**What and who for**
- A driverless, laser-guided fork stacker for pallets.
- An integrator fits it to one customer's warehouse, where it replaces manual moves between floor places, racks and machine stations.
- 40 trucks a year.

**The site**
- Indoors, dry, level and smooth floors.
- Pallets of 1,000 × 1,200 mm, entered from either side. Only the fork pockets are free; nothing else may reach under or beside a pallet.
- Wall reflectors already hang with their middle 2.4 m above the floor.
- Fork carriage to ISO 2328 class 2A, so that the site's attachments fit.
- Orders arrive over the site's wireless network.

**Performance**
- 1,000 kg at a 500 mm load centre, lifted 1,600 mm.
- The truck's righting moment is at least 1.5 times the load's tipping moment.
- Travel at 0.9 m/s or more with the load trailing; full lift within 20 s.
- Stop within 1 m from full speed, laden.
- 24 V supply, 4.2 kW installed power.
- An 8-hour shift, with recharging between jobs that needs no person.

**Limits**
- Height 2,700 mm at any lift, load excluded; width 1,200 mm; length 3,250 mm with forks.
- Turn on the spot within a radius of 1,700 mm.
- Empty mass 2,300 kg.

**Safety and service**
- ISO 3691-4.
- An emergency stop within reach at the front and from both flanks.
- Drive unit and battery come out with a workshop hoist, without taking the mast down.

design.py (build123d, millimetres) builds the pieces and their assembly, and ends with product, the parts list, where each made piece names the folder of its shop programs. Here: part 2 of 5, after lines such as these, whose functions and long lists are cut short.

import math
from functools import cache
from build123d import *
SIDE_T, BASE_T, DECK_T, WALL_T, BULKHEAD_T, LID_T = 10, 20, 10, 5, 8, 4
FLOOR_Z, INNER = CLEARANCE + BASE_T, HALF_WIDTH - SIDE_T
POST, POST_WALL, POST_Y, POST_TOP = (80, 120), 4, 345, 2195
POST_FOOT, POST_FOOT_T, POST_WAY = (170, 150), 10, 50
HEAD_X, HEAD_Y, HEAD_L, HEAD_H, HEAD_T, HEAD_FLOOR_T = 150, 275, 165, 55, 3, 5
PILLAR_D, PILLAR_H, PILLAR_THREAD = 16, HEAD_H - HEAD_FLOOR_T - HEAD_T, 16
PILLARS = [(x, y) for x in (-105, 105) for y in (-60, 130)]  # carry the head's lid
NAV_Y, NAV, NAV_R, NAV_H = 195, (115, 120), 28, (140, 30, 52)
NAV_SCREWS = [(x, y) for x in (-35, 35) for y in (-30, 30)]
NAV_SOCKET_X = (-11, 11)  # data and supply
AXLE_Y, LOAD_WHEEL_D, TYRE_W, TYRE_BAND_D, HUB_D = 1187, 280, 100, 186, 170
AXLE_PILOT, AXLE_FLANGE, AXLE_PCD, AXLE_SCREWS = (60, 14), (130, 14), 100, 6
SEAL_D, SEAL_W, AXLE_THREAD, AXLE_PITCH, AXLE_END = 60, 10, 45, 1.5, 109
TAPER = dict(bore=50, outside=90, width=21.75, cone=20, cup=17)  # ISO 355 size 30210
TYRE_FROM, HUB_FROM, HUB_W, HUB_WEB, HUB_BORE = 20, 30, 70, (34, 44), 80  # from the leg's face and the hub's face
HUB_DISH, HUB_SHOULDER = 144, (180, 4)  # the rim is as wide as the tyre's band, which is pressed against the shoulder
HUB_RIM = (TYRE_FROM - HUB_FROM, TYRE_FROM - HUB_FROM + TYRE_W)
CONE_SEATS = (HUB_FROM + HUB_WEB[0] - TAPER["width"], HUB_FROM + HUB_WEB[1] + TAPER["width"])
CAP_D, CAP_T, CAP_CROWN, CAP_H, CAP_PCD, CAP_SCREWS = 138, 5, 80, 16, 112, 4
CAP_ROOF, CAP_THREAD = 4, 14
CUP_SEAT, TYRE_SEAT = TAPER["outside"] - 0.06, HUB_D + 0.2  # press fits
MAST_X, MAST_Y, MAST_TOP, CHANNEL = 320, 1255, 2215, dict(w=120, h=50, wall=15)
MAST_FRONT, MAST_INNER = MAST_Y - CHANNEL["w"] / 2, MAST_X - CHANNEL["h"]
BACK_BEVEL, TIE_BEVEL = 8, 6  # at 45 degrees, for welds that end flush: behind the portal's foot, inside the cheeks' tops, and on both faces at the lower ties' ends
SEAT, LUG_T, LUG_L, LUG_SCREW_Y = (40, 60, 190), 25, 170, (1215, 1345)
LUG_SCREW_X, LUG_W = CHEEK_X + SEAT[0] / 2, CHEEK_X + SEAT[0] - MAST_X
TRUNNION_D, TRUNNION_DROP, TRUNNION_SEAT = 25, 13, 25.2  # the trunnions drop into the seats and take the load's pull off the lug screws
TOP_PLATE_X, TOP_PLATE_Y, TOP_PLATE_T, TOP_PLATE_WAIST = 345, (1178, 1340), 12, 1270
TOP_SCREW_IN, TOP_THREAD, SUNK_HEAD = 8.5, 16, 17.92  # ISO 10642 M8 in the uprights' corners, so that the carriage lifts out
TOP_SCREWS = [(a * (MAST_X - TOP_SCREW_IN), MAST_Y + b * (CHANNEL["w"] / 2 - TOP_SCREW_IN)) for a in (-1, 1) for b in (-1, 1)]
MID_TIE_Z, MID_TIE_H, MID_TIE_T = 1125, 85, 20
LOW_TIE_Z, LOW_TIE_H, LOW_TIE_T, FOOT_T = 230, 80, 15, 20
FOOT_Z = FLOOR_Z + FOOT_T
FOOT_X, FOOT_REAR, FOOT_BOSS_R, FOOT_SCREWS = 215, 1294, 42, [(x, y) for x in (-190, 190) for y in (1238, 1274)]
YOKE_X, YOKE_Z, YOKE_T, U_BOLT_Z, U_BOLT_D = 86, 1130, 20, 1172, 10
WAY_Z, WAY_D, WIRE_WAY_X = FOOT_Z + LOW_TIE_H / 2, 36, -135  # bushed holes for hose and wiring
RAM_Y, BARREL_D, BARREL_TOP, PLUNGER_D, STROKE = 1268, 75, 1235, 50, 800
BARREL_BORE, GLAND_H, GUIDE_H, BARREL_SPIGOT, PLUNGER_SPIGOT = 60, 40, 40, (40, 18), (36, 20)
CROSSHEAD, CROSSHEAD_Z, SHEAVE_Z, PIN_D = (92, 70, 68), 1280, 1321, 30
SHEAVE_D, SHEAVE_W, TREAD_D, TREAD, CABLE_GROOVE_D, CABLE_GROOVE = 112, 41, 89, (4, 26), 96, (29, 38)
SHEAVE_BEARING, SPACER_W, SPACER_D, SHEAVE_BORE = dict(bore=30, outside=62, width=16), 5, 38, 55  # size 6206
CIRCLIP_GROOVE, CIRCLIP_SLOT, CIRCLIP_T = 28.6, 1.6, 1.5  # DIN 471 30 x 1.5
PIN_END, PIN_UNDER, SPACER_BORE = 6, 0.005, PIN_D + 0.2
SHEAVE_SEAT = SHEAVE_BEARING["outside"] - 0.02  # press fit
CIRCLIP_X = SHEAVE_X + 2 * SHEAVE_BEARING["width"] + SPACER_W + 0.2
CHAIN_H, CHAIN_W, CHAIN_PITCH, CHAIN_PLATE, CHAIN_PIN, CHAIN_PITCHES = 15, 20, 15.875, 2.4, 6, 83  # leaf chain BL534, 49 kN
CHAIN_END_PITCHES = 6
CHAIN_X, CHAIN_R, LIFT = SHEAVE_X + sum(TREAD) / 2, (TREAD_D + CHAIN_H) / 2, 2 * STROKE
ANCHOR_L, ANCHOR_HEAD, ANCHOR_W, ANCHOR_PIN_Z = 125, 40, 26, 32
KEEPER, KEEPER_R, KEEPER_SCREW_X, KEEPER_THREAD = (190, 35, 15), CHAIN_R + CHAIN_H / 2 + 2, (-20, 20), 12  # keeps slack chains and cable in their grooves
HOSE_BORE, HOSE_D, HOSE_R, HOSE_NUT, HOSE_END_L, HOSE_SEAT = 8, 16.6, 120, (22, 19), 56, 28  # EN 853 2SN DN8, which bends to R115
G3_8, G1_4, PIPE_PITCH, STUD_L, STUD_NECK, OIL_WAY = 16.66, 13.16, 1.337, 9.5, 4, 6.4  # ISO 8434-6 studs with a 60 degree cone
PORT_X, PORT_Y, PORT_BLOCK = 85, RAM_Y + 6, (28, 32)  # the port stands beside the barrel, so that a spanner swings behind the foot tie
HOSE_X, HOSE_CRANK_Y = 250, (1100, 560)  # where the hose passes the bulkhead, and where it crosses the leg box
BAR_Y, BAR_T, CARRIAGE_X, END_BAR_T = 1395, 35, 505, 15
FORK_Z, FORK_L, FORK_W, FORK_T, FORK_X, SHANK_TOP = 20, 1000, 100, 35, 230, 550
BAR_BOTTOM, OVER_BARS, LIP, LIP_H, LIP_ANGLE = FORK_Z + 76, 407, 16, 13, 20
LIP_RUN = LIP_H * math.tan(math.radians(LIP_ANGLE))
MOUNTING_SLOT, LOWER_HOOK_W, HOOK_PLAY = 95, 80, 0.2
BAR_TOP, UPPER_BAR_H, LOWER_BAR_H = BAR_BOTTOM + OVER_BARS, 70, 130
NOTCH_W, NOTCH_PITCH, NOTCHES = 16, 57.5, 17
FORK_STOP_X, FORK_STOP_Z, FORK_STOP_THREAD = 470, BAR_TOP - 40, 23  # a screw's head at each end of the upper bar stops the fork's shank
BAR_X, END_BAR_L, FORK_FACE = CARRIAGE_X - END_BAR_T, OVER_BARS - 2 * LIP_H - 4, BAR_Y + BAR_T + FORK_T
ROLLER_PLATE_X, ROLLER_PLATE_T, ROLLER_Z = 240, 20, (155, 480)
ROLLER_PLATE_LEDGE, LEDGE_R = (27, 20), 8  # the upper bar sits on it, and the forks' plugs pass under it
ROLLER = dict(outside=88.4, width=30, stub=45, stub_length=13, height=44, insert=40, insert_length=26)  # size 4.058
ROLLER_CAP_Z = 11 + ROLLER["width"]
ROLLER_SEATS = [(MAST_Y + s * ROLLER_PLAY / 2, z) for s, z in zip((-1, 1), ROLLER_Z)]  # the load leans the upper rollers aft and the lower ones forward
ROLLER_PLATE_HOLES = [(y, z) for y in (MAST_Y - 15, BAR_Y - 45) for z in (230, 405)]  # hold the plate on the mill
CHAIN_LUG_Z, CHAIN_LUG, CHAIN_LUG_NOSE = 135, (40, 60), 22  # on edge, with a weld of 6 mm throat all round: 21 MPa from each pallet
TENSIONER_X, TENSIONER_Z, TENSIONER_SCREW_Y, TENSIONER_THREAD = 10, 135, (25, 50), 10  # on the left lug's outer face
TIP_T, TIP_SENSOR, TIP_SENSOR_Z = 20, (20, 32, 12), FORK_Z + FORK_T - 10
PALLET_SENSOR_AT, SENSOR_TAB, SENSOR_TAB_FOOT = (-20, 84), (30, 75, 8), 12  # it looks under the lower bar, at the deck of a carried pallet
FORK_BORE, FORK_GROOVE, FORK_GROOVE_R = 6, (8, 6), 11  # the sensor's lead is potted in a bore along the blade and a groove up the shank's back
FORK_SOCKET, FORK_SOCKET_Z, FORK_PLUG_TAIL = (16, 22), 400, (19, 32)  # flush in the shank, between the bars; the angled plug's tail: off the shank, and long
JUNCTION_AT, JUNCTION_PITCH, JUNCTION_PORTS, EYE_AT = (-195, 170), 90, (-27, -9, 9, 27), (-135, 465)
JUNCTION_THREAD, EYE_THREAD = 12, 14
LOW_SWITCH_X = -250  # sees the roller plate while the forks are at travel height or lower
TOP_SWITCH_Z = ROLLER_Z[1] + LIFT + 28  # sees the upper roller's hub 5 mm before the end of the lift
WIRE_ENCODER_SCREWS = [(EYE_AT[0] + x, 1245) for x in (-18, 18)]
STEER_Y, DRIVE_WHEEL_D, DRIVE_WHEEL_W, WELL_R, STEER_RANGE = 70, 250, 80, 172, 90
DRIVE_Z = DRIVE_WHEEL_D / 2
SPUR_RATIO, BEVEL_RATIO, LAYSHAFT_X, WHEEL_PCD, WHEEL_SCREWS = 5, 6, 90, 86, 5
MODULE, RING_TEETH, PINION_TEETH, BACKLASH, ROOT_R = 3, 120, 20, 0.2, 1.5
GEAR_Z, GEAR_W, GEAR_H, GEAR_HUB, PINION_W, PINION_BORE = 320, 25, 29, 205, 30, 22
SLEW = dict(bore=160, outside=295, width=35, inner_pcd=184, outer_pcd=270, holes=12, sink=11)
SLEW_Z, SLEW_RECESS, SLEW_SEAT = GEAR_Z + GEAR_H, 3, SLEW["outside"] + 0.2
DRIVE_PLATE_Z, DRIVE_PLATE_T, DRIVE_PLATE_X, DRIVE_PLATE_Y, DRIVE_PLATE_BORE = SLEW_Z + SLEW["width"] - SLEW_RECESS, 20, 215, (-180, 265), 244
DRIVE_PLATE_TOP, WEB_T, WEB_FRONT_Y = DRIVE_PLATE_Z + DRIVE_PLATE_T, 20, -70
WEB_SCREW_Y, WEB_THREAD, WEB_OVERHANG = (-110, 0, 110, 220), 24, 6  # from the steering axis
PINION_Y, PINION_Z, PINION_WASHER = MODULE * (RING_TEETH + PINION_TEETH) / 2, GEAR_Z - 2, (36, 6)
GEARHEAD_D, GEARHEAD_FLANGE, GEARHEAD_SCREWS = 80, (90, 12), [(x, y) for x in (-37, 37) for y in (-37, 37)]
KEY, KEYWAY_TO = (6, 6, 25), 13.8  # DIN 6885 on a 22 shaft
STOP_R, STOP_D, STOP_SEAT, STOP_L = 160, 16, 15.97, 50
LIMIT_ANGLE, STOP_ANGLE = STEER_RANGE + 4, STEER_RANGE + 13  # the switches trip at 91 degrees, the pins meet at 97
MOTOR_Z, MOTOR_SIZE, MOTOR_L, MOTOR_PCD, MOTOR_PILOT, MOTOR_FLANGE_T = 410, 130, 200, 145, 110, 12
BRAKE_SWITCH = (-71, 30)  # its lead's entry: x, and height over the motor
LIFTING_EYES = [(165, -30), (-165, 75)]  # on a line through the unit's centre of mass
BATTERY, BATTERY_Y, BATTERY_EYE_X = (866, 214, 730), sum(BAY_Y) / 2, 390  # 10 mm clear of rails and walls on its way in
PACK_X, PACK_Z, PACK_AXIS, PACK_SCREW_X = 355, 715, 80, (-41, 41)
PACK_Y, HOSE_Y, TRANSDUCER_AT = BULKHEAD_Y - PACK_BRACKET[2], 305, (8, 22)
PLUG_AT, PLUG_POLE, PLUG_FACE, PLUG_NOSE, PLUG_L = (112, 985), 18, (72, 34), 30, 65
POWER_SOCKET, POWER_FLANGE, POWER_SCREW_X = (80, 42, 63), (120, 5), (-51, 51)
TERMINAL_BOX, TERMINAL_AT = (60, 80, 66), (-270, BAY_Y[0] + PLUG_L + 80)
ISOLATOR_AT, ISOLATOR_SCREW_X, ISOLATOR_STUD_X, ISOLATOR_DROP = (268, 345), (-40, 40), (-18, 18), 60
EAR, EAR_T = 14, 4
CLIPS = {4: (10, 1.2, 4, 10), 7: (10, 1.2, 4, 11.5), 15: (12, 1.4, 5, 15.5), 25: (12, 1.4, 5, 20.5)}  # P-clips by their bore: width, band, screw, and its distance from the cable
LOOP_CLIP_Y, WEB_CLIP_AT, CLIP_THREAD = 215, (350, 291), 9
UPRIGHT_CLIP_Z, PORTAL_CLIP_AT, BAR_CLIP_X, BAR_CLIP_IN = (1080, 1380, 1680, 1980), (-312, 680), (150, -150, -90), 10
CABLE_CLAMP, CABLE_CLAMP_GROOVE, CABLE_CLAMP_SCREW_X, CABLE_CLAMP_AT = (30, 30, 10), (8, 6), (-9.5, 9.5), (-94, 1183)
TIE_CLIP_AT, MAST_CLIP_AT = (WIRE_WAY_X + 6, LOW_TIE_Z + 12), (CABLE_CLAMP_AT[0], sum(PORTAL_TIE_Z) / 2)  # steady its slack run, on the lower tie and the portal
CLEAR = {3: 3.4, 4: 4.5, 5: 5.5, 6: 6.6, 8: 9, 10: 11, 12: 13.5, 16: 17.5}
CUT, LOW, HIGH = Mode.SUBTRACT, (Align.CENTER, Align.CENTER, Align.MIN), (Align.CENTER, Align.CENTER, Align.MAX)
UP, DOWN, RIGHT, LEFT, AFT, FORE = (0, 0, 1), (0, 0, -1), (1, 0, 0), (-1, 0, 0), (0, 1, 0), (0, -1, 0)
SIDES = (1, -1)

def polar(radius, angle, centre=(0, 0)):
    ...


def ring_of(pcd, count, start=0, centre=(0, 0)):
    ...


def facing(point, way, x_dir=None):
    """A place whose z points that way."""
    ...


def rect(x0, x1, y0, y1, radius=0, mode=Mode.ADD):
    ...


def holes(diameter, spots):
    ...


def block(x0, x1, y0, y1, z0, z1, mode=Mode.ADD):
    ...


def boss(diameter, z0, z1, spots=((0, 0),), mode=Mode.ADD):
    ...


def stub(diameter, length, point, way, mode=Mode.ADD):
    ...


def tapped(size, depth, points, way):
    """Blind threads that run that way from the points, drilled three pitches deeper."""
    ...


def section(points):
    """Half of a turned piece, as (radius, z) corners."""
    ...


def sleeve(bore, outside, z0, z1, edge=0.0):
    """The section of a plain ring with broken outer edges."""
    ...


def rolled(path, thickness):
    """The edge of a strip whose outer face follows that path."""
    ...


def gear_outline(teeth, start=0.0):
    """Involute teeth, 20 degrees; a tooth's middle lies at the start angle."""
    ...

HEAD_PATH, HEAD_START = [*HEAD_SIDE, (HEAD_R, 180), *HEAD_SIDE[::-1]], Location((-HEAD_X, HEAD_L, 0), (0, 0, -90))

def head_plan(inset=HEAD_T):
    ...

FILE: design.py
def make_head_floor():
    with BuildPart() as plate:
        with BuildSketch():
            add(head_plan())
            holes(POST_WAY, [(0, POST_Y - HEAD_Y)])
            holes(CLEAR[6], [(x, NAV_Y - HEAD_Y + y) for x, y in NAV_SCREWS])
        extrude(amount=HEAD_FLOOR_T)
    return plate.part


def make_head_pillar():
    with BuildPart() as pillar:
        boss(PILLAR_D, 0, PILLAR_H)
        tapped(6, PILLAR_THREAD, [(0, 0, PILLAR_H)], DOWN)
    return pillar.part


def make_head_lid():  # lifts off over the scanner and frees its plugs
    with BuildPart() as plate:
        with BuildSketch():
            add(head_plan(HEAD_T + 1))
            holes(CLEAR[6], PILLARS)
            with Locations((0, NAV_Y - HEAD_Y)):
                RectangleRounded(NAV[0] + 3, NAV[1] + 3, NAV_R, mode=CUT)
        extrude(amount=HEAD_T)
    return plate.part


def make_head_rim():
    with BuildPart() as rim:
        extrude(rolled(HEAD_PATH, HEAD_T), HEAD_H, UP)
    return rim.part


def make_head_back():
    with BuildPart() as plate:
        Box(2 * (HEAD_X - HEAD_T), HEAD_H, HEAD_T, align=LOW)
    return plate.part


def make_navigation_scanner_body():
    with BuildPart() as body:
        with BuildSketch():
            RectangleRounded(*NAV, NAV_R)
        extrude(amount=NAV_H[0])
        tapped(6, 10, [(x, y, 0) for x, y in NAV_SCREWS], UP)
        for x in NAV_SOCKET_X:
            stub(18, 6, (x, NAV[1] / 2, 28), FORE, CUT)
    return body.part


def make_navigation_scanner_cap():
    with BuildPart() as cap:
        with BuildSketch():
            RectangleRounded(*NAV, NAV_R)
        extrude(amount=NAV_H[1] - 6)
        chamfer(cap.edges().group_by(Axis.Z)[-1], 8)
        boss(86, 0, NAV_H[1])
    return cap.part


def make_navigation_scanner_head():
    with BuildPart() as head:
        boss(70, 0, NAV_H[2])
        fillet(head.edges().group_by(Axis.Z)[-1], 14)
        stub(34, 8, (0, -35, 22), AFT, CUT)  # lens
    return head.part


# ======== Load wheels; z runs outward along the axle

def axle_profile():
    pilot, flange, seat, thread = AXLE_PILOT[0] / 2 - 0.05, AXLE_FLANGE[0] / 2, TAPER["bore"] / 2, AXLE_THREAD / 2
    seat_end = CONE_SEATS[1] - 1
    return [(0, -AXLE_PILOT[1]), (pilot - 1, -AXLE_PILOT[1]), (pilot, 1 - AXLE_PILOT[1]), (pilot, 0), (flange, 0), (flange, AXLE_FLANGE[1]), (SEAL_D / 2, AXLE_FLANGE[1]),
            (SEAL_D / 2, CONE_SEATS[0] - 1), (SEAL_D / 2 - 1, CONE_SEATS[0]), (seat, CONE_SEATS[0]), (seat, seat_end - 1), (seat - 1, seat_end), (thread - 1.2, seat_end), (thread - 1.2, seat_end + 3),
            (thread, seat_end + 3), (thread, AXLE_END - 1.2), (thread - 1.2, AXLE_END), (0, AXLE_END)]


def make_stub_axle():
    with BuildPart() as axle:
        revolve(section(axle_profile()), Axis.Z)
        boss(CLEAR[12], 0, AXLE_FLANGE[1], ring_of(AXLE_PCD, AXLE_SCREWS), CUT)
    return axle.part


def make_wheel_hub():
    seat, web, rim, dish, shoulder = CUP_SEAT / 2, HUB_BORE / 2, TYRE_SEAT / 2, HUB_DISH / 2, HUB_SHOULDER[0] / 2
    back, (near, far) = HUB_RIM[0] - HUB_SHOULDER[1], HUB_RIM
    with BuildPart() as hub:
        revolve(section([(seat + 1, 0), (dish, 0), (dish, back), (shoulder, back), (shoulder, near), (rim, near), (rim, far - 1), (rim - 1, far), (dish, far), (dish, HUB_W),
                         (seat + 1, HUB_W), (seat, HUB_W - 1), (seat, HUB_WEB[1]), (web, HUB_WEB[1]), (web, HUB_WEB[0]), (seat, HUB_WEB[0]), (seat, 1)]), Axis.Z)
        tapped(6, CAP_THREAD, [(x, y, HUB_W) for x, y in ring_of(CAP_PCD, CAP_SCREWS, 45)], DOWN)
    return hub.part


def make_hub_cap():
    crown, room = CAP_CROWN / 2, CAP_CROWN / 2 - CAP_T
    with BuildPart() as cap:
        revolve(section([(room, 0), (CAP_D / 2, 0), (CAP_D / 2, CAP_T), (crown, CAP_T), (crown, CAP_H - 2), (crown - 2, CAP_H), (0, CAP_H), (0, CAP_H - CAP_ROOF), (room, CAP_H - CAP_ROOF)]), Axis.Z)
        boss(CLEAR[6], 0, CAP_T, ring_of(CAP_PCD, CAP_SCREWS, 45), CUT)
        boss(6, 0, CAP_H, mode=CUT)  # for the grease plug
    return cap.part


def make_tyre_band():
    with BuildPart() as band:
        revolve(sleeve(HUB_D, TYRE_BAND_D, 0, TYRE_W), Axis.Z)
    return band.part


def make_load_tyre():
    with BuildPart() as tyre:
        revolve(sleeve(TYRE_BAND_D, LOAD_WHEEL_D, 0, TYRE_W), Axis.Z)
        fillet(tyre.edges().filter_by(GeomType.CIRCLE).group_by(SortBy.RADIUS)[-1], 10)
    return tyre.part


def make_wheel_bearing_cup():  # its back lies on z = 0
    with BuildPart() as cup:
        revolve(section([(36.8, 0), (TAPER["outside"] / 2 - 1.5, 0), (TAPER["outside"] / 2, 1.5), (TAPER["outside"] / 2, TAPER["cup"]), (41.7, TAPER["cup"])]), Axis.Z)
    return cup.part


def make_wheel_bearing_cone():
    bore, front, back = TAPER["bore"] / 2, TAPER["width"] - TAPER["cone"], TAPER["width"]
    with BuildPart() as cone:
        revolve(section([(bore, front), (30, front), (30, 3), (37.6, 3), (41.35, 16), (35, 18), (35, back), (bore + 1.5, back), (bore, back - 1.5)]), Axis.Z)
    return cone.part


def make_wheel_seal():
    lip, case = SEAL_D / 2, TAPER["outside"] / 2
    with BuildPart() as seal:
        revolve(section([(lip + 2, 0), (case, 0), (case, SEAL_W), (case - 2.5, SEAL_W), (case - 2.5, 2.5), (lip + 4, 2.5), (lip + 4, 8), (lip, 8), (lip, 6)]), Axis.Z)
    return seal.part


def make_axle_nut():
    with BuildPart() as nut:
        revolve(sleeve(AXLE_THREAD, 65, 0, 10, 1), Axis.Z)
        with PolarLocations(32.5, 4):
            Box(5, 6, 20, mode=CUT)
    return nut.part


# ======== Mast

UPRIGHT_THREADS = [(s * (CHANNEL["w"] / 2 - TOP_SCREW_IN), TOP_SCREW_IN, MAST_TOP - FLOOR_Z) for s in SIDES]
UPRIGHT_CLIP_SCREWS = [(-CLIPS[4][3], 0, z - FLOOR_Z) for z in UPRIGHT_CLIP_Z]


def make_upright():
    """The web lies along x at y = 0; the flanges point to +y."""
    with BuildPart() as channel:
        with BuildSketch():
            rect(-CHANNEL["w"] / 2, CHANNEL["w"] / 2, 0, CHANNEL["h"])
            rect(CHANNEL["wall"] - CHANNEL["w"] / 2, CHANNEL["w"] / 2 - CHANNEL["wall"], CHANNEL["wall"], CHANNEL["h"], mode=CUT)
        extrude(amount=MAST_TOP - FLOOR_Z)
        tapped(8, TOP_THREAD, UPRIGHT_THREADS, DOWN)
    return channel.part


def make_switch_upright():
    with BuildPart() as channel:
        add(make_upright())
        stub(12, CHANNEL["wall"], (0, 0, TOP_SWITCH_Z - FLOOR_Z), AFT, CUT)
        tapped(4, CLIP_THREAD, UPRIGHT_CLIP_SCREWS, AFT)
    return channel.part


def make_top_plate():
    with BuildPart() as plate:
        with BuildSketch() as outline:
            rect(-TOP_PLATE_X, TOP_PLATE_X, *TOP_PLATE_Y)
            rect(15 - MAST_INNER, MAST_INNER - 15, TOP_PLATE_WAIST, TOP_PLATE_Y[1], mode=CUT)
            fillet(outline.vertices(), 12)
        extrude(amount=TOP_PLATE_T)
        with Locations(*[(x, y, TOP_PLATE_T) for x, y in TOP_SCREWS]):
            CounterSinkHole(CLEAR[8] / 2, SUNK_HEAD / 2, counter_sink_angle=90)
    return plate.part


U_BOLT_R = (BARREL_D + U_BOLT_D) / 2
CABLE_CLAMP_THREADS = [(CABLE_CLAMP_AT[0] + x, CABLE_CLAMP_AT[1] - MID_TIE_Z, 0) for x in CABLE_CLAMP_SCREW_X]
TIE_CLIP_SCREW = (TIE_CLIP_AT[0] - CLIPS[7][3], TIE_CLIP_AT[1] - LOW_TIE_Z - LOW_TIE_H / 2, 0)


def make_middle_tie():
    with BuildPart() as bar:
        with BuildSketch():
            rect(-MAST_X, MAST_X, 0, MID_TIE_H)
            holes(CLEAR[10], [(s * U_BOLT_R, U_BOLT_Z - MID_TIE_Z) for s in SIDES])
        extrude(amount=MID_TIE_T)
        tapped(4, CLIP_THREAD, CABLE_CLAMP_THREADS, UP)
    return bar.part


def make_cable_clamp():  # it lies on z = 0, and the cable runs along y
    (_, length, thickness), (width, depth) = CABLE_CLAMP, CABLE_CLAMP_GROOVE
    with BuildPart() as clamp:
        Box(*CABLE_CLAMP, align=LOW)
        with BuildSketch(Plane.XZ):
            SlotOverall(2 * depth, width, rotation=90)
        extrude(amount=length / 2, both=True, mode=CUT)
        boss(CLEAR[4], 0, thickness, [(x, 0) for x in CABLE_CLAMP_SCREW_X], CUT)
    return clamp.part


def make_lower_tie():
    with BuildPart() as bar:
        with BuildSketch():
            Rectangle(2 * MAST_INNER, LOW_TIE_H)
            holes(12, [(LOW_SWITCH_X, 0)])
        extrude(amount=LOW_TIE_T)
        chamfer(bar.edges().filter_by(Axis.Y), TIE_BEVEL)
        tapped(4, CLIP_THREAD, [TIE_CLIP_SCREW], UP)
    return bar.part


def make_foot_tie():
    with BuildPart() as bar:
        with BuildSketch():
            Rectangle(2 * MAST_INNER, LOW_TIE_H)
            holes(WAY_D, [(PORT_X, 0), (WIRE_WAY_X, 0)])
        extrude(amount=LOW_TIE_T)
        chamfer(bar.edges().filter_by(Axis.Y), TIE_BEVEL)
    return bar.part


def make_mast_foot():
    with BuildPart() as plate:
        with BuildSketch():
            rect(-FOOT_X, FOOT_X, MAST_FRONT, FOOT_REAR)
            with Locations((0, RAM_Y)):
                Circle(FOOT_BOSS_R)
            holes(BARREL_SPIGOT[0] + 0.5, [(0, RAM_Y)])
            holes(CLEAR[12], FOOT_SCREWS)
            holes(6, WIRE_ENCODER_SCREWS)
        extrude(amount=FOOT_T)
        stub(8, BARREL_D, (0, RAM_Y, FOOT_T / 2), AFT, CUT)
    return plate.part


def make_yoke():
    """Saddle for the cylinder and seat of the fixed chain anchors."""
    with BuildPart() as plate:
        with BuildSketch():
            rect(-YOKE_X, YOKE_X, MAST_FRONT, RAM_Y - 15)
            holes(BARREL_D, [(0, RAM_Y)])
            holes(CLEAR[16], [(s * CHAIN_X, RAM_Y - CHAIN_R) for s in SIDES])
        extrude(amount=YOKE_T)
    return plate.part


MAST_LUG_HOLES = [(LUG_SCREW_X - MAST_X, y - MAST_FRONT) for y in LUG_SCREW_Y]


def make_mast_lug():  # tacked on, like the trunnion, while the mast stands plumb in its chassis, so that all bear together
    with BuildPart() as bar:
        block(0, LUG_W, 0, LUG_L, 0, LUG_T)
        boss(CLEAR[16], 0, LUG_T, MAST_LUG_HOLES, CUT)
    return bar.part


def make_trunnion():
    with BuildPart() as bar:
        boss(TRUNNION_D, 0, LUG_W)
    return bar.part


U_BOLT_LEG, U_BOLT_THREAD = RAM_Y - MAST_FRONT + MID_TIE_T + 14, 30


def make_u_bolt():
    with BuildPart() as bolt:
        with BuildLine() as line:
            Line((U_BOLT_R, -U_BOLT_LEG), (U_BOLT_R, 0))
            CenterArc((0, 0), U_BOLT_R, 0, 180)
            Line((-U_BOLT_R, 0), (-U_BOLT_R, -U_BOLT_LEG))
        with BuildSketch(Plane((U_BOLT_R, -U_BOLT_LEG, 0), z_dir=AFT)):
            Circle(U_BOLT_D / 2)
        sweep(path=line.wire())
    return bolt.part


# ======== Lift

GUIDE_SEAT = BARREL_TOP - GLAND_H - STROKE - GUIDE_H


def port_stud():
    """The section of a G3/8 stud; the rim of the hose's nut comes to z = 0."""
    r, outside, mouth = HOSE_BORE / 2, G3_8 / 2, 6.2
    return section([(r, -STUD_NECK), (outside, -STUD_NECK), (outside, STUD_L), (mouth, STUD_L), (r, STUD_L - (mouth - r) * math.sqrt(3))])


def make_port_stud():
    with BuildPart() as stud_:
        revolve(port_stud(), Axis.Z)
    return stud_.part


BARREL_PORT = facing((PORT_X, PORT_Y - PORT_BLOCK[0] / 2 - STUD_NECK, WAY_Z), FORE, RIGHT)
PACK_PORT = facing((HOSE_X, HOSE_Y, PACK_Z - PORT_BLOCK[0] / 2 - STUD_NECK), DOWN, RIGHT)


def make_cylinder_barrel():
    out, bore, gland, top = BARREL_D / 2, BARREL_BORE / 2, BARREL_TOP - GLAND_H - FOOT_Z, BARREL_TOP - FOOT_Z
    with BuildPart() as barrel:
        revolve(section([(0, -BARREL_SPIGOT[1]), (BARREL_SPIGOT[0] / 2 - 1, -BARREL_SPIGOT[1]), (BARREL_SPIGOT[0] / 2, 1 - BARREL_SPIGOT[1]), (BARREL_SPIGOT[0] / 2, 0), (out, 0), (out, gland),
                         (out + 3, gland), (out + 3, top - 3), (out, top), (PLUNGER_D / 2 + 0.05, top), (PLUNGER_D / 2 + 0.05, gland), (bore, gland), (bore, GUIDE_SEAT - FOOT_Z),
                         (bore - 5, GUIDE_SEAT - FOOT_Z), (bore - 5, 25), (0, 25)]), Axis.Z)
        y, z, (half, high) = PORT_Y - RAM_Y, WAY_Z - FOOT_Z, (size / 2 for size in PORT_BLOCK)
        block(bore, PORT_X + half, y - half, y + half, z - high, z + high)  # port block with the hose-burst valve
        add(Pos(0, -RAM_Y, -FOOT_Z) * BARREL_PORT * make_port_stud())
        stub(HOSE_BORE, PORT_X + HOSE_BORE / 2, (0, y, z), RIGHT, CUT)
        stub(HOSE_BORE, half, (PORT_X, y, z), FORE, CUT)
    return barrel.part


def make_hose_end():  # swivel nut, sealing cone and crimped ferrule; the nut's rim lies on z = 0
    flats, nut = HOSE_NUT
    with BuildPart() as end:
        with BuildSketch():
            RegularPolygon(flats / 2, 6, major_radius=False)
        extrude(amount=nut)
        boss(flats - 4, nut, nut + 5)
        boss(flats, nut + 5, HOSE_END_L)
        boss(G3_8, 0, 5.7, mode=CUT)
        revolve(port_stud(), Axis.Z, mode=CUT)
        revolve(sleeve(HOSE_BORE - 0.1, HOSE_D + 0.1, HOSE_SEAT, HOSE_END_L), Axis.Z, mode=CUT)
        boss(OIL_WAY, 0, HOSE_END_L, mode=CUT)
    return end.part


def hose_line():
    """From the cylinder through the leg box and the bulkhead, and up to the power pack."""
    start, end = ((place * Pos(0, 0, HOSE_SEAT)).position for place in (BARREL_PORT, PACK_PORT))
    with BuildLine() as line:
        FilletPolyline(start, (PORT_X, HOSE_CRANK_Y[0], WAY_Z), (HOSE_X, HOSE_CRANK_Y[1], WAY_Z), (HOSE_X, HOSE_Y, WAY_Z), end, radius=HOSE_R)
    return line.wire()


def make_hose():
    with BuildPart() as hose:
        with BuildSketch(Plane(BARREL_PORT).offset(HOSE_SEAT)):
            Circle(HOSE_D / 2)
            Circle(HOSE_BORE / 2, mode=CUT)
        sweep(path=hose_line())
    return hose.part


def make_plunger():
    spigot, bottom = PLUNGER_SPIGOT[0] / 2 - 0.02, GUIDE_SEAT - CROSSHEAD_Z
    with BuildPart() as plunger:
        revolve(section([(0, bottom), (BARREL_BORE / 2 - 0.05, bottom), (BARREL_BORE / 2 - 0.05, bottom + GUIDE_H), (PLUNGER_D / 2, bottom + GUIDE_H), (PLUNGER_D / 2, 0),
                         (spigot, 0), (spigot, PLUNGER_SPIGOT[1] - 2), (spigot - 1, PLUNGER_SPIGOT[1] - 1), (0, PLUNGER_SPIGOT[1] - 1)]), Axis.Z)
    return plunger.part


def make_crosshead():
    pin_z = SHEAVE_Z - CROSSHEAD_Z
    with BuildPart() as head:
        Box(*CROSSHEAD, align=LOW)
        boss(PLUNGER_SPIGOT[0], 0, PLUNGER_SPIGOT[1], mode=CUT)
        stub(PIN_D, CROSSHEAD[0], (-CROSSHEAD[0] / 2, 0, pin_z), RIGHT, CUT)
        boss(8, pin_z, CROSSHEAD[2], mode=CUT)
        stub(8, CROSSHEAD[1] / 2, (0, 0, PLUNGER_SPIGOT[1] / 2), AFT, CUT)
        tapped(6, KEEPER_THREAD, [(x, CROSSHEAD[1] / 2, pin_z) for x in KEEPER_SCREW_X], FORE)
    return head.part


def make_sheave_keeper():  # its stem bears on the crosshead at y = 0
    length, depth, thickness = KEEPER
    with BuildPart() as keeper:
        with BuildSketch():
            rect(-length / 2, length / 2, KEEPER_R - CROSSHEAD[1] / 2, depth, 3)
            rect(KEEPER_SCREW_X[0] - 12, KEEPER_SCREW_X[1] + 12, 0, depth)
        extrude(amount=thickness)
        for x in KEEPER_SCREW_X:
            stub(CLEAR[6], depth, (x, 0, thickness / 2), AFT, CUT)
    return keeper.part


def make_sheave_pin():
    r, groove, end = PIN_D / 2 - PIN_UNDER, CIRCLIP_GROOVE / 2, CIRCLIP_X + PIN_END
    half = [(r, CIRCLIP_X), (groove, CIRCLIP_X), (groove, CIRCLIP_X + CIRCLIP_SLOT), (r, CIRCLIP_X + CIRCLIP_SLOT), (r, end - 1), (r - 1, end), (0, end)]
    with BuildPart() as pin:
        revolve(section([(x, -z) for x, z in half[::-1]] + half), Axis.Z)
    return pin.part


def make_sheave():
    seat, web, rim = SHEAVE_SEAT / 2, SHEAVE_BEARING["width"], SHEAVE_D / 2
    grooves = [p for d, (a, b) in ((TREAD_D, TREAD), (CABLE_GROOVE_D, CABLE_GROOVE)) for p in ((rim, a), (d / 2, a), (d / 2, b), (rim, b))]
    with BuildPart() as sheave:
        revolve(section([(seat + 0.5, 0), (rim, 0), *grooves, (rim, SHEAVE_W), (seat + 0.5, SHEAVE_W), (seat, SHEAVE_W - 0.5), (seat, web + SPACER_W),
                         (SHEAVE_BORE / 2, web + SPACER_W), (SHEAVE_BORE / 2, web), (seat, web), (seat, 0.5)]), Axis.Z)
    return sheave.part


def make_sheave_spacer():
    with BuildPart() as spacer:
        revolve(sleeve(SPACER_BORE, SPACER_D, 0, SPACER_W), Axis.Z)
    return spacer.part


def make_sheave_bearing_inner():
    with BuildPart() as ring:
        revolve(sleeve(SHEAVE_BEARING["bore"], 40, 0, SHEAVE_BEARING["width"]), Axis.Z)
    return ring.part


def make_sheave_bearing_outer():  # with balls and seals
    with BuildPart() as ring:
        revolve(sleeve(40.1, SHEAVE_BEARING["outside"], 0, SHEAVE_BEARING["width"], 0.5), Axis.Z)
    return ring.part


def make_circlip():
    with BuildPart() as clip:
        with BuildSketch():
            Circle(CIRCLIP_GROOVE / 2 + 3.5)
            rect(13, 19.3, -6.1, 6.1)
            Circle(CIRCLIP_GROOVE / 2, mode=CUT)
            rect(0, 20, -2.1, 2.1, mode=CUT)
            holes(2, [(16.5, -4.1), (16.5, 4.1)])
        extrude(amount=CIRCLIP_T)
    return clip.part


def make_chain_anchor():
    with BuildPart() as anchor:
        boss(16, -ANCHOR_L, 0)
        block(-ANCHOR_W / 2, ANCHOR_W / 2, -10, 10, 0, ANCHOR_HEAD)
        with Locations((0, 0, ANCHOR_HEAD)), GridLocations(3 * CHAIN_PLATE, 0, 2, 1):
            Box(2 * CHAIN_PLATE + 0.2, 20, 18, align=HIGH, mode=CUT)
        stub(CHAIN_PIN, ANCHOR_W, (-ANCHOR_W / 2, 0, ANCHOR_PIN_Z), RIGHT, CUT)
    return anchor.part

def make_anchor_pin():  # the head's underside lies on z = 0
    with BuildPart() as pin:
        boss(CHAIN_PIN - 0.04, -ANCHOR_W - 4, 0)
        chamfer(pin.edges().group_by(Axis.Z)[0], 0.8)
        boss(10, 0, 2)
        stub(1.6, CHAIN_PIN, (0, -CHAIN_PIN / 2, -ANCHOR_W - 1), AFT, CUT)
    return pin.part


def make_anchor_split_pin():
    with BuildPart() as pin:
        boss(1.5, -6, 4.5)
        with Locations(Location((0, 0, 5.5), (90, 0, 0))):
            Torus(1.4, 0.5)
    return pin.part


def make_lift_chain():
    """The chain's last links, up from the anchor's pin: two pairs of plates and three single ones in turn."""
    with BuildPart() as links:
        for k in range(CHAIN_END_PITCHES):
            for x, plates in ((-3, 1), (0, 1), (3, 1)) if k % 2 else ((-1.5, 2), (1.5, 2)):
                with BuildSketch(Plane.YZ.offset(x * CHAIN_PLATE)), Locations((0, (k + 0.5) * CHAIN_PITCH)):
                    SlotCenterToCenter(CHAIN_PITCH, CHAIN_H, rotation=90)
                extrude(amount=plates * CHAIN_PLATE / 2, both=True)
            stub(CHAIN_PIN, CHAIN_W, (-CHAIN_W / 2, 0, (k + 1) * CHAIN_PITCH), RIGHT)
        stub(CHAIN_PIN, CHAIN_W, (-CHAIN_W / 2, 0, 0), RIGHT, CUT)
    return links.part


def make_wire_encoder():
    """Its origin lies on the mast foot, between the two screws."""
    with BuildPart() as encoder:
        block(-30, 30, -12, 48, 0, 6)
        block(-25, 25, 25, 48, 6, 30)
        stub(84, 50, (-25, 65, 46), RIGHT)
        stub(40, 30, (-25, 65, 46), LEFT)
        boss(12, 46, 100, [(0, 105)])
        boss(CLEAR[6], 0, 6, [(x - EYE_AT[0], 0) for x, _ in WIRE_ENCODER_SCREWS], CUT)
    return encoder.part


# ======== Carriage and forks

def behind_lip(inward):
    """The step behind a bar's lip, as (y, z), with its 20 degree flank; the bar lies that way along z."""
    with BuildSketch(Plane.YZ) as step:
        Polygon(*[(y, inward * z) for y, z in ((0, 0), (BAR_T - LIP, 0), (BAR_T - LIP - LIP_RUN, LIP_H), (0, LIP_H))][::inward], align=None)
    return step.sketch


BAR_CLIP_SCREWS = [(x, BAR_CLIP_IN + CLIPS[4][3], -UPPER_BAR_H) for x in BAR_CLIP_X]


def make_upper_bar():
    """The back lies on y = 0, the top on z = 0."""
    with BuildPart() as bar:
        block(-BAR_X, BAR_X, 0, BAR_T, -UPPER_BAR_H, 0)
        extrude(behind_lip(-1), BAR_X, both=True, mode=CUT)
        with GridLocations(NOTCH_PITCH, 0, NOTCHES, 1):
            Box(NOTCH_W, 2 * BAR_T, LIP_H, align=HIGH, mode=CUT)
        tapped(6, EYE_THREAD, [(EYE_AT[0], 0, EYE_AT[1] - BAR_TOP)], AFT)
        tapped(12, FORK_STOP_THREAD, [(s * FORK_STOP_X, BAR_T, FORK_STOP_Z - BAR_TOP) for s in SIDES], FORE)
        tapped(4, CLIP_THREAD, BAR_CLIP_SCREWS, UP)
    return bar.part


def make_lower_bar():
    """The back lies on y = 0, the underside on z = 0."""
    with BuildPart() as bar:
        block(-BAR_X, BAR_X, 0, BAR_T, 0, LOWER_BAR_H)
        extrude(behind_lip(1), BAR_X, both=True, mode=CUT)
        block(-MOUNTING_SLOT / 2, MOUNTING_SLOT / 2, 0, BAR_T, 0, LIP_H, CUT)
        tapped(5, JUNCTION_THREAD, [(JUNCTION_AT[0], 0, JUNCTION_AT[1] - BAR_BOTTOM + s * JUNCTION_PITCH / 2) for s in SIDES], AFT)
    return bar.part


def make_sensor_tab():
    with BuildPart() as tab:
        with BuildSketch():
            rect(-SENSOR_TAB[0] / 2, SENSOR_TAB[0] / 2, -SENSOR_TAB_FOOT, SENSOR_TAB[1] - SENSOR_TAB_FOOT, 4)
            holes(12, [(0, 0)])
        extrude(amount=SENSOR_TAB[2])
    return tab.part


def make_end_bar():
    with BuildPart() as bar:
        Box(END_BAR_T, BAR_T, END_BAR_L, align=LOW)
    return bar.part


def make_roller_plate():
    low, high, front = ROLLER_Z[0] - 40, ROLLER_Z[1] + 40, MAST_Y - 40
    seat, (reach, depth) = BAR_TOP - UPPER_BAR_H, ROLLER_PLATE_LEDGE
    with BuildPart() as plate:
        with BuildSketch() as outline:
            Polygon((front, low), (BAR_Y, low), (BAR_Y, BAR_TOP - LIP_H - 6), (BAR_Y - 20, BAR_TOP - LIP_H - 6), (BAR_Y - 60, high), (front, high), align=None)
            fillet(outline.vertices().group_by(Axis.X)[0], 35)
            rect(BAR_Y, BAR_Y + reach, seat - depth, seat)
            fillet(outline.vertices().sort_by_distance((BAR_Y, seat - depth))[0], LEDGE_R)
            holes(ROLLER["stub"], ROLLER_SEATS)
            holes(CLEAR[8], ROLLER_PLATE_HOLES)
        extrude(amount=ROLLER_PLATE_T)
    return plate.part


CHAIN_LUG_L = BAR_Y - RAM_Y - CHAIN_R
TENSIONER_THREADS = [(-CHAIN_LUG[0] / 2, y, CHAIN_LUG[1] / 2) for y in TENSIONER_SCREW_Y]


def make_chain_lug():
    with BuildPart() as lug:
        block(-CHAIN_LUG[0] / 2, CHAIN_LUG[0] / 2, -CHAIN_LUG_NOSE, CHAIN_LUG_L, 0, CHAIN_LUG[1])
        boss(CLEAR[16], 0, CHAIN_LUG[1], mode=CUT)
        tapped(5, TENSIONER_THREAD, TENSIONER_THREADS, RIGHT)
    return lug.part


def make_cable_tensioner():  # a sprung rod pulls the cable's clamp down; its flange lies on x = 0
    with BuildPart() as tensioner:
        block(-EAR_T, 0, -6, TENSIONER_SCREW_Y[1] + 8, -15, 15)
        boss(14, -15, 80, [(-TENSIONER_X, 0)])
        boss(5, 80, TENSIONER_Z - 20, [(-TENSIONER_X, 0)])
        block(-TENSIONER_X - 8, -TENSIONER_X + 8, -8, 8, TENSIONER_Z - 20, TENSIONER_Z)
        for y in TENSIONER_SCREW_Y:
            stub(CLEAR[5], EAR_T, (0, y, 0), LEFT, CUT)
    return tensioner.part


def make_roller_stub():  # welded in with ring and cap taken off
    stub_r = ROLLER["stub"] / 2
    with BuildPart() as stub_:
        revolve(section([(0, -ROLLER["stub_length"]), (stub_r - 1, -ROLLER["stub_length"]), (stub_r, 1 - ROLLER["stub_length"]), (stub_r, 0), (33, 0), (33, 10), (29, 10),
                         (29, ROLLER_CAP_Z), (0, ROLLER_CAP_Z)]), Axis.Z)
        stub(ROLLER["insert"], ROLLER["insert_length"] + 2, (0, 0, ROLLER_CAP_Z), DOWN, CUT)
    return stub_.part


def make_roller_cap():
    top = ROLLER["height"]
    with BuildPart() as cap:
        boss(66, ROLLER_CAP_Z, top - 1)
        boss(ROLLER["insert"], ROLLER_CAP_Z - ROLLER["insert_length"], ROLLER_CAP_Z)
        stub(24, 22, (-11, 0, top - 11.5), RIGHT)
    return cap.part


def make_roller_ring():
    with BuildPart() as ring:
        revolve(sleeve(58.1, ROLLER["outside"], 10.5, 10.5 + ROLLER["width"], 3), Axis.Z)
    return ring.part


def make_fork():
    """The shank's back lies on y = 0; z counts from the floor."""
    tip, top, hook, flank = FORK_T + FORK_L, FORK_Z + FORK_T, 1 - BAR_T, -LIP - HOOK_PLAY
    nose = lambda root, way: [(flank, root), (flank - LIP_RUN * (LIP_H - 1) / LIP_H, root + way * (LIP_H - 1)), (hook, root + way * (LIP_H - 1))]
    with BuildPart() as fork:
        with BuildSketch(Plane.YZ) as side:
            Polygon((0, FORK_Z), (tip - 550, FORK_Z), (tip, top - TIP_T), (tip, top), (FORK_T, top), (FORK_T, SHANK_TOP - 15), (FORK_T - 15, SHANK_TOP), (0, SHANK_TOP), align=None)
            fillet(side.vertices().sort_by_distance((0, FORK_Z))[0], 40)
            fillet(side.vertices().sort_by_distance((FORK_T, top))[0], 20)
            Polygon((hook, BAR_TOP + 30), *nose(BAR_TOP, -1)[::-1], (0, BAR_TOP), (0, BAR_TOP + 30), align=None)
        extrude(amount=FORK_W / 2, both=True)
        with BuildSketch(Plane.YZ):
            Polygon((hook, BAR_BOTTOM - 26), (0, BAR_BOTTOM - 26), (0, BAR_BOTTOM - 0.5), *nose(BAR_BOTTOM - 0.5, 1), align=None)
        extrude(amount=LOWER_HOOK_W / 2, both=True)
        fillet(fork.edges().filter_by(Axis.Z).group_by(Axis.Y)[-1], 25)
        boss(NOTCH_W - 0.3, BAR_TOP - LIP_H, BAR_TOP + 30, [(0, -LIP / 2 - 2)], CUT)
        block(-TIP_SENSOR[0] / 2, TIP_SENSOR[0] / 2, tip - TIP_SENSOR[1] - 2, tip, TIP_SENSOR_Z - TIP_SENSOR[2] / 2, TIP_SENSOR_Z + TIP_SENSOR[2] / 2, CUT)
        stub(FORK_BORE, tip, (0, 0, TIP_SENSOR_Z), AFT, CUT)
        with BuildSketch(Plane.YZ) as groove:  # it turns up out of the bore on a radius, and dips to the socket's back
            low, high, deep = TIP_SENSOR_Z - FORK_GROOVE[0] / 2, TIP_SENSOR_Z + FORK_GROOVE[0] / 2, FORK_SOCKET[1] - 2
            Polygon((0, low), (deep, low), (deep, high), (FORK_GROOVE[1], high), (FORK_GROOVE[1], FORK_SOCKET_Z - 70), (deep, FORK_SOCKET_Z - 25), (deep, FORK_SOCKET_Z), (0, FORK_SOCKET_Z), align=None)
            fillet(groove.vertices().sort_by_distance((FORK_GROOVE[1], high))[0], FORK_GROOVE_R)
        extrude(amount=FORK_GROOVE[0] / 2, both=True, mode=CUT)
        stub(*FORK_SOCKET, (0, 0, FORK_SOCKET_Z), AFT, CUT)
    return fork.part


def make_fork_socket():  # its face lies on z = 0
    with BuildPart() as socket_:
        boss(FORK_SOCKET[0] - 0.1, -FORK_SOCKET[1], 0)
        boss(12, -11, 0, mode=CUT)  # M12 x 1 to IEC 61076-2-101
    return socket_.part


def make_fork_plug():  # its coupling nut bears on z = 0, and the tail points to -y
    off, tail = FORK_PLUG_TAIL
    with BuildPart() as plug:
        boss(12, -9, 0)
        boss(15, 0, 10)
        boss(13, 10, off + 7)
        stub(11, tail, (0, 0, off), FORE)
    return plug.part


def make_fork_pin():
    with BuildPart() as pin:
        boss(NOTCH_W - 0.4, -LIP_H + 1, 30)
        boss(19, 30, 46)
    return pin.part


def make_tip_sensor():
    with BuildPart() as sensor:
        Box(*TIP_SENSOR)
    return sensor.part


def make_junction_box():
    with BuildPart() as box:
        block(-16, 16, -JUNCTION_PITCH / 2 - 8, JUNCTION_PITCH / 2 + 8, 0, EAR_T)
        block(-16, 16, JUNCTION_PORTS[0] - 9, JUNCTION_PORTS[-1] + 9, EAR_T, 20)
        boss(14, 20, 28, [(0, y) for y in JUNCTION_PORTS])
        boss(CLEAR[5], 0, EAR_T, [(0, s * JUNCTION_PITCH / 2) for s in SIDES], CUT)
    return box.part


def make_wire_eye():
    with BuildPart() as eye:
        boss(6, -12, 38)
        boss(11, 0, 5)
        with Locations(Location((0, 0, 45), (90, 0, 0))):
            Torus(7, 2.5)
    return eye.part


def make_sensor(length, tail):  # M12 barrel with its face on z = 0
    with BuildPart() as sensor:
        boss(12, 0, length - tail)
        boss(10, length - tail, length)
    return sensor.part


# ======== Drive and steering; z counts from the floor, the steering axis is the z axis

SPUR_Z = (264, 292)
MOTOR_SCREWS, SLEW_SCREWS = ring_of(MOTOR_PCD, 4, 45), ring_of(SLEW["inner_pcd"], SLEW["holes"], 15)
OUTER_SCREWS = ring_of(SLEW["outer_pcd"], SLEW["holes"], 15)
STOP_PINS, LIMITS = ([polar(STOP_R, s * a - 90) for s in SIDES] for a in (STOP_ANGLE, LIMIT_ANGLE))
PLATE_SCREWS = [(s * (DRIVE_PLATE_X - WEB_T / 2), y) for s in SIDES for y in WEB_SCREW_Y]
OUTPUT_BEARING_X, COVER_X = (42, 118), 116


def make_gearbox_case():
    lay = [(LAYSHAFT_X, 0)]
    with BuildPart() as case:
        stub(156, COVER_X - 50, (50, 0, DRIVE_Z), RIGHT)
        stub(104, 20, (30, 0, DRIVE_Z), RIGHT)
        block(50, COVER_X, -42, 42, DRIVE_Z, SPUR_Z[0] - 8)
        boss(170, SPUR_Z[0] - 8, SPUR_Z[1] + 8, lay)
        boss(110, SPUR_Z[0] - 8, SPUR_Z[1] + 8)
        boss(210, SPUR_Z[1] + 8, GEAR_Z)
        boss(SLEW["bore"] - 0.04, GEAR_Z, MOTOR_Z)
        stub(138, COVER_X - 68, (68, 0, DRIVE_Z), RIGHT, CUT)
        stub(85, 30, (OUTPUT_BEARING_X[0] - 12, 0, DRIVE_Z), RIGHT, CUT)
        stub(60, 40, (30, 0, DRIVE_Z), RIGHT, CUT)
        boss(25.1, DRIVE_Z, SPUR_Z[1] + 5, lay, CUT)
        boss(156, *SPUR_Z, lay, CUT)
        boss(40.1, SPUR_Z[0], MOTOR_Z, mode=CUT)
        boss(MOTOR_PILOT, MOTOR_Z - 6, MOTOR_Z, mode=CUT)
        boss(90, GEAR_Z + 20, MOTOR_Z, mode=CUT)
        boss(10, SPUR_Z[1] + 8, GEAR_Z, SLEW_SCREWS, CUT)
        tapped(8, 18, [(x, y, MOTOR_Z) for x, y in MOTOR_SCREWS], DOWN)
    return case.part


def make_gearbox_cover():
    with BuildPart() as cover:
        revolve(section([(42.5, 0), (78, 0), (78, 8), (50, 10), (48, 26), (0, 26), (0, 20), (42.5, 20)]), Axis.Z)
        boss(10, 8, 14, ring_of(142, 8, 22.5))
    return cover.part


def make_gearbox_bearing():
    with BuildPart() as ring:
        revolve(sleeve(45.1, 85, 0, 18, 1), Axis.Z)
    return ring.part


def make_gearbox_seal():
    with BuildPart() as ring:
        revolve(sleeve(45.1, 85, 0, 10), Axis.Z)
    return ring.part


def make_gearbox_input():
    """Motor pinion, at its pitch circle, with the socket for the motor's shaft."""
    with BuildPart() as shaft:
        boss(2 * LAYSHAFT_X / (SPUR_RATIO + 1) - 0.5, SPUR_Z[0] + 0.1, SPUR_Z[1] + 1)
        boss(40, SPUR_Z[1] + 1, MOTOR_Z - 14)
        boss(PINION_BORE, MOTOR_Z - 55.1, MOTOR_Z, mode=CUT)
        block(0, KEYWAY_TO, -KEY[0] / 2, KEY[0] / 2, MOTOR_Z - 55.1, MOTOR_Z, CUT)
    return shaft.part


def make_gearbox_layshaft():
    """Spur wheel and bevel pinion, at their pitch faces."""
    wheel = LAYSHAFT_X * SPUR_RATIO / (SPUR_RATIO + 1) - 0.25
    with BuildPart() as shaft:
        revolve(section([(0, DRIVE_Z + 48), (48 / BEVEL_RATIO, DRIVE_Z + 48), (66 / BEVEL_RATIO, DRIVE_Z + 66), (66 / BEVEL_RATIO, DRIVE_Z + 72), (12.5, DRIVE_Z + 72), (12.5, SPUR_Z[0] + 0.2),
                         (20, SPUR_Z[0] + 0.2), (20, SPUR_Z[0] + 3), (wheel, SPUR_Z[0] + 3), (wheel, SPUR_Z[1] - 3), (20, SPUR_Z[1] - 3), (20, SPUR_Z[1] - 0.2), (12.5, SPUR_Z[1] - 0.2), (12.5, SPUR_Z[1] + 4), (0, SPUR_Z[1] + 4)]), Axis.Z)
    return shaft.part


def make_gearbox_output():
    """Wheel flange, shaft and crown wheel; z runs along the axle from the wheel's middle."""
    cone = lambda r: (r, LAYSHAFT_X + r / BEVEL_RATIO + 0.5)
    with BuildPart() as shaft:
        revolve(section([(0, -6), (29, -6), (30, -5), (30, 10), (55, 10), (55, 28), (22.5, 28), (22.5, OUTPUT_BEARING_X[0] + 18.1), (27, OUTPUT_BEARING_X[0] + 18.1), (27, 103), (48, 103), cone(48), cone(66),
                         (66, 114), (27, 114), (27, OUTPUT_BEARING_X[1] - 0.1), (22.5, OUTPUT_BEARING_X[1] - 0.1), (22.5, 135), (0, 135)]), Axis.Z)
        boss(12, 10, 28, ring_of(WHEEL_PCD, WHEEL_SCREWS), CUT)
    return shaft.part


def make_drive_rim():
    half = DRIVE_WHEEL_W / 2
    with BuildPart() as rim:
        revolve(section([(30, -4), (82, -4), (88, -half), (98, -half), (98, half), (88, half), (82, 10), (30, 10)]), Axis.Z)
        boss(CLEAR[12], -4, 10, ring_of(WHEEL_PCD, WHEEL_SCREWS), CUT)
    return rim.part


def make_drive_tyre():
    with BuildPart() as tyre:
        revolve(sleeve(196, DRIVE_WHEEL_D, -DRIVE_WHEEL_W / 2, DRIVE_WHEEL_W / 2, 6), Axis.Z)
    return tyre.part


def make_motor_housing():
    """Here and in the stator and rotor, z counts from the motor's flange."""
    with BuildPart() as housing:
        with BuildSketch() as frame:
            Rectangle(MOTOR_SIZE, MOTOR_SIZE)
            chamfer(frame.vertices(), 8)
        extrude(amount=MOTOR_L)
        boss(MOTOR_PILOT - 0.04, -5, 0)
        block(-30, 30, MOTOR_SIZE / 2, MOTOR_SIZE / 2 + 25, 130, 190)  # terminal box
        boss(20, MOTOR_FLANGE_T, MOTOR_L, MOTOR_SCREWS, CUT)
        with Locations((0, 0, MOTOR_FLANGE_T)), PolarLocations(MOTOR_PCD / 2 + 15, 4, 45):
            Box(30, 20, MOTOR_L, align=LOW, mode=CUT)
        boss(CLEAR[8], 0, MOTOR_FLANGE_T, MOTOR_SCREWS, CUT)
        revolve(section([(0, -5), (14, -5), (14, 2), (26, 2), (26, 17), (58, 17), (58, MOTOR_L - 20), (26, MOTOR_L - 20), (26, MOTOR_L - 5), (14, MOTOR_L - 5), (14, MOTOR_L), (0, MOTOR_L)]), Axis.Z, mode=CUT)
    return housing.part


def make_motor_stator():
    with BuildPart() as stator:
        revolve(section([(36, 40), (40, 40), (40, 24), (54, 24), (54, 40), (58, 40), (58, 156), (54, 156), (54, 172), (40, 172), (40, 156), (36, 156)]), Axis.Z)
    return stator.part


def make_motor_bearing():
    with BuildPart() as ring:
        revolve(sleeve(25.1, 52, 0, 15, 0.5), Axis.Z)
    return ring.part


def key_slot(z):
    """A keyway on the +x side of a 22 shaft."""
    with BuildSketch(Plane.YZ.offset(KEYWAY_TO - KEY[1] - 0.3)) as slot, Locations((0, z)):
        SlotOverall(KEY[2], KEY[0], rotation=90)
    return slot.sketch


def make_motor_rotor():
    with BuildPart() as rotor:
        revolve(section([(0, -55), (10, -55), (11, -54), (11, -6), (12.5, -6), (12.5, 17.1), (16, 17.1), (16, 40), (35, 40), (35, 156), (16, 156), (16, MOTOR_L - 20.1), (12.5, MOTOR_L - 20.1),
                         (12.5, MOTOR_L), (10, MOTOR_L), (10, MOTOR_L + 50), (5, MOTOR_L + 50), (5, MOTOR_L + 76), (0, MOTOR_L + 76)]), Axis.Z)
        extrude(key_slot(-36), KEY[1], mode=CUT)
    return rotor.part


def make_brake_magnet():
    with BuildPart() as magnet:
        revolve(section([(52, 0), (64, 0), (64, 48), (13, 48), (13, 11), (52, 11)]), Axis.Z)
        boss(10, 48, 54, ring_of(112, 3))
        block(-12, 12, -76, -62, 14, 40)  # hand release: it has no latch, and frees the brake only while it is held
        boss(8, 40, 115, [(0, -70)])
        boss(18, 115, 140, [(0, -70)])
        block(BRAKE_SWITCH[0] - 7, BRAKE_SWITCH[0] + 9, -14, 14, 4, BRAKE_SWITCH[1])  # microswitch on the armature
    return magnet.part


def make_brake_disc():
    with BuildPart() as disc:
        revolve(sleeve(20, 100, 0.3, 10.7), Axis.Z)
    return disc.part


def make_motor_encoder():
    with BuildPart() as encoder:
        revolve(section([(12, 0), (29, 0), (29, 32), (26, 35), (0, 35), (0, 29), (5.1, 29), (5.1, 3), (12, 3)]), Axis.Z)
    return encoder.part


def make_key():
    with BuildPart() as key:
        extrude(key_slot(0), KEY[1])
    return key.part


def slew_track(side):
    """The V in which the crossed rollers run, on the outer (1) or inner (-1) ring."""
    r, middle = (SLEW["bore"] + SLEW["outside"]) / 4 + side * 0.05, SLEW["width"] / 2
    return [(r, 0), (r, middle - 10), (r + 10, middle), (r, middle + 10), (r, SLEW["width"])]


def make_slewing_outer_ring():
    with BuildPart() as ring:
        revolve(section([*slew_track(1), (SLEW["outside"] / 2 - 1, SLEW["width"]), (SLEW["outside"] / 2, SLEW["width"] - 1), (SLEW["outside"] / 2, 0)]), Axis.Z)
        boss(10, 0, SLEW["width"], OUTER_SCREWS, CUT)
    return ring.part


def make_slewing_inner_ring():
    with BuildPart() as ring:
        revolve(section([*slew_track(-1), (SLEW["bore"] / 2, SLEW["width"]), (SLEW["bore"] / 2, 1), (SLEW["bore"] / 2 + 1, 0)]), Axis.Z)
        boss(CLEAR[10], 0, SLEW["width"], SLEW_SCREWS, CUT)
        boss(17.5, SLEW["width"] - SLEW["sink"], SLEW["width"], SLEW_SCREWS, CUT)
    return ring.part


def make_ring_gear():
    with BuildPart() as gear:
        extrude(gear_outline(RING_TEETH), GEAR_W, UP)
        boss(GEAR_HUB, GEAR_W, GEAR_H)
        boss(SLEW["bore"], 0, GEAR_H, mode=CUT)
        boss(CLEAR[10], 0, GEAR_H, SLEW_SCREWS, CUT)
        boss(STOP_SEAT, 0, GEAR_W, [(0, -STOP_R)], CUT)
    return gear.part


def make_steering_pinion():
    with BuildPart() as pinion:
        with BuildSketch() as teeth:
            add(gear_outline(PINION_TEETH))
            fillet([v for v in teeth.vertices() if math.hypot(v.X, v.Y) < MODULE * (PINION_TEETH / 2 - 1.2)], ROOT_R)
        extrude(amount=PINION_W, dir=UP)
        boss(PINION_BORE, 0, PINION_W, mode=CUT)
        block(0, KEYWAY_TO, -KEY[0] / 2, KEY[0] / 2, 0, PINION_W, CUT)
    return pinion.part


def make_drive_plate():
    with BuildPart() as plate:
        with BuildSketch():
            rect(-DRIVE_PLATE_X - WEB_OVERHANG, DRIVE_PLATE_X + WEB_OVERHANG, *DRIVE_PLATE_Y, 20)
            holes(DRIVE_PLATE_BORE, [(0, 0)])
            holes(GEARHEAD_D, [(0, PINION_Y)])
            holes(CLEAR[10], OUTER_SCREWS)
            holes(CLEAR[12], PLATE_SCREWS)
            holes(8, [(x, PINION_Y + y) for x, y in GEARHEAD_SCREWS])
            holes(STOP_SEAT, STOP_PINS)
            holes(12, LIMITS)
            holes(10, LIFTING_EYES)
        extrude(amount=DRIVE_PLATE_T)
        boss(SLEW_SEAT, 0, SLEW_RECESS, mode=CUT)
    return plate.part


def make_lifting_eye():  # DIN 580 M10; its collar bears on z = 0
    with BuildPart() as eye:
        boss(10, -17, 0)
        revolve(section([(0, 0), (12.5, 0), (12.5, 3.6), (3, 8), (0, 8)]), Axis.Z)
        with Locations(Location((0, 0, 23), (90, 0, 0))):
            Torus(17.5, 5)
    return eye.part


GEARHEAD_NECK = DRIVE_PLATE_TOP - PINION_Z - PINION_W - 4


def make_steering_gearmotor():
    """z counts from its flange."""
    with BuildPart() as motor:
        Box(GEARHEAD_FLANGE[0], GEARHEAD_FLANGE[0], GEARHEAD_FLANGE[1], align=LOW)
        fillet(motor.edges().filter_by(Axis.Z), 6)
        boss(GEARHEAD_D - 0.04, -GEARHEAD_NECK, 95)
        block(-30, 30, -30, 30, 95, 200)
        boss(54, 200, 228)  # absolute encoder
        block(-44, -30, -12, 12, 160, 190)  # socket
        boss(30.1, -GEARHEAD_NECK, 10, mode=CUT)
        boss(CLEAR[8], 0, GEARHEAD_FLANGE[1], GEARHEAD_SCREWS, CUT)
    return motor.part


def make_steering_shaft():
    """z counts from the pinion's underside."""
    with BuildPart() as shaft:
        revolve(section([(0, 1), (10, 1), (PINION_BORE / 2 - 0.01, 2), (PINION_BORE / 2 - 0.01, PINION_W), (15, PINION_W), (15, DRIVE_PLATE_TOP - PINION_Z + 9.9), (0, DRIVE_PLATE_TOP - PINION_Z + 9.9)]), Axis.Z)
        extrude(key_slot(PINION_W / 2 + 1), KEY[1], mode=CUT)
        tapped(8, 19, [(0, 0, 1)], UP)
    return shaft.part


def make_pinion_washer():
    with BuildPart() as washer_:
        with BuildSketch():
            Circle(PINION_WASHER[0] / 2)
            holes(CLEAR[8], [(0, 0)])
        extrude(amount=PINION_WASHER[1])
    return washer_.part


# ======== Supply and electrics

def make_battery():
    with BuildPart() as battery:
        Box(*BATTERY, align=LOW)
        fillet(battery.edges().filter_by(Axis.Z), 6)
        block(-300, 300, -85, 85, BATTERY[2], BATTERY[2] + 6)  # lid over cells and management system
        with Locations((TERMINAL_AT[0], TERMINAL_AT[1] - BATTERY_Y, BATTERY[2])):
            Box(*TERMINAL_BOX, align=LOW)  # covers the poles and grips the leads
        for s in SIDES:
            block(s * BATTERY_EYE_X - 30, s * BATTERY_EYE_X + 30, -5, 5, BATTERY[2], BATTERY[2] + 55)  # lifting eye
            stub(30, 10, (s * BATTERY_EYE_X, -5, BATTERY[2] + 30), AFT, CUT)
    return battery.part


def make_battery_plug():
    """Its shoulder lies on z = 0, and its handle toward +y."""
    half, high = (size / 2 for size in PLUG_FACE)
    with BuildPart() as plug:
        block(-half - 0.02, half + 0.02, -high - 0.02, high + 0.02, -PLUG_NOSE, 0)
        chamfer(plug.edges().group_by(Axis.Z)[0], 1)
        block(-half - 4, half + 4, -high - 3, high + 3, 0, PLUG_L)
        with BuildSketch(Plane.XY.offset(PLUG_L - 22)):
            rect(-half - 4, half + 4, 0, high + 35, 10)
            rect(4 - half, half - 4, high + 3, high + 27, 4, CUT)
        extrude(amount=12)
    return plug.part


def make_battery_socket():
    """Its mouth lies on z = 0, in the face of the bulkhead."""
    width, height, length = POWER_SOCKET
    with BuildPart() as socket_:
        with BuildSketch():
            RectangleRounded(width, height, 4)
        extrude(amount=-length)
        with BuildSketch(Plane.XY.offset(-BULKHEAD_T)):
            RectangleRounded(POWER_FLANGE[0], height + 10, 5)
            holes(CLEAR[6], [(x, 0) for x in POWER_SCREW_X])
        extrude(amount=-POWER_FLANGE[1])
        Box(*PLUG_FACE, PLUG_NOSE + 1, align=HIGH, mode=CUT)
    return socket_.part


def make_isolator_body():
    """Its flange lies under the deck, on z = 0."""
    with BuildPart() as body:
        with BuildSketch():
            SlotOverall(2 * ISOLATOR_SCREW_X[1] + EAR, 30)
            holes(CLEAR[5], [(x, 0) for x in ISOLATOR_SCREW_X])
        extrude(amount=-EAR_T)
        boss(62, 14 - ISOLATOR_DROP, 0)
        boss(10, -ISOLATOR_DROP, 0, [(x, 0) for x in ISOLATOR_STUD_X])
        boss(22, 0, DECK_T + 2)
        block(-4, 4, -4, 4, DECK_T + 2, DECK_T + 14)  # square shaft
    return body.part


def make_isolator_knob():
    with BuildPart() as knob:
        boss(56, DECK_T + 2, DECK_T + 10)
        block(-7, 7, -28, 28, DECK_T + 10, DECK_T + 28)
        fillet(knob.edges().group_by(Axis.Z)[-1], 4)
        block(-4, 4, -4, 4, DECK_T + 2, DECK_T + 14, CUT)
    return knob.part
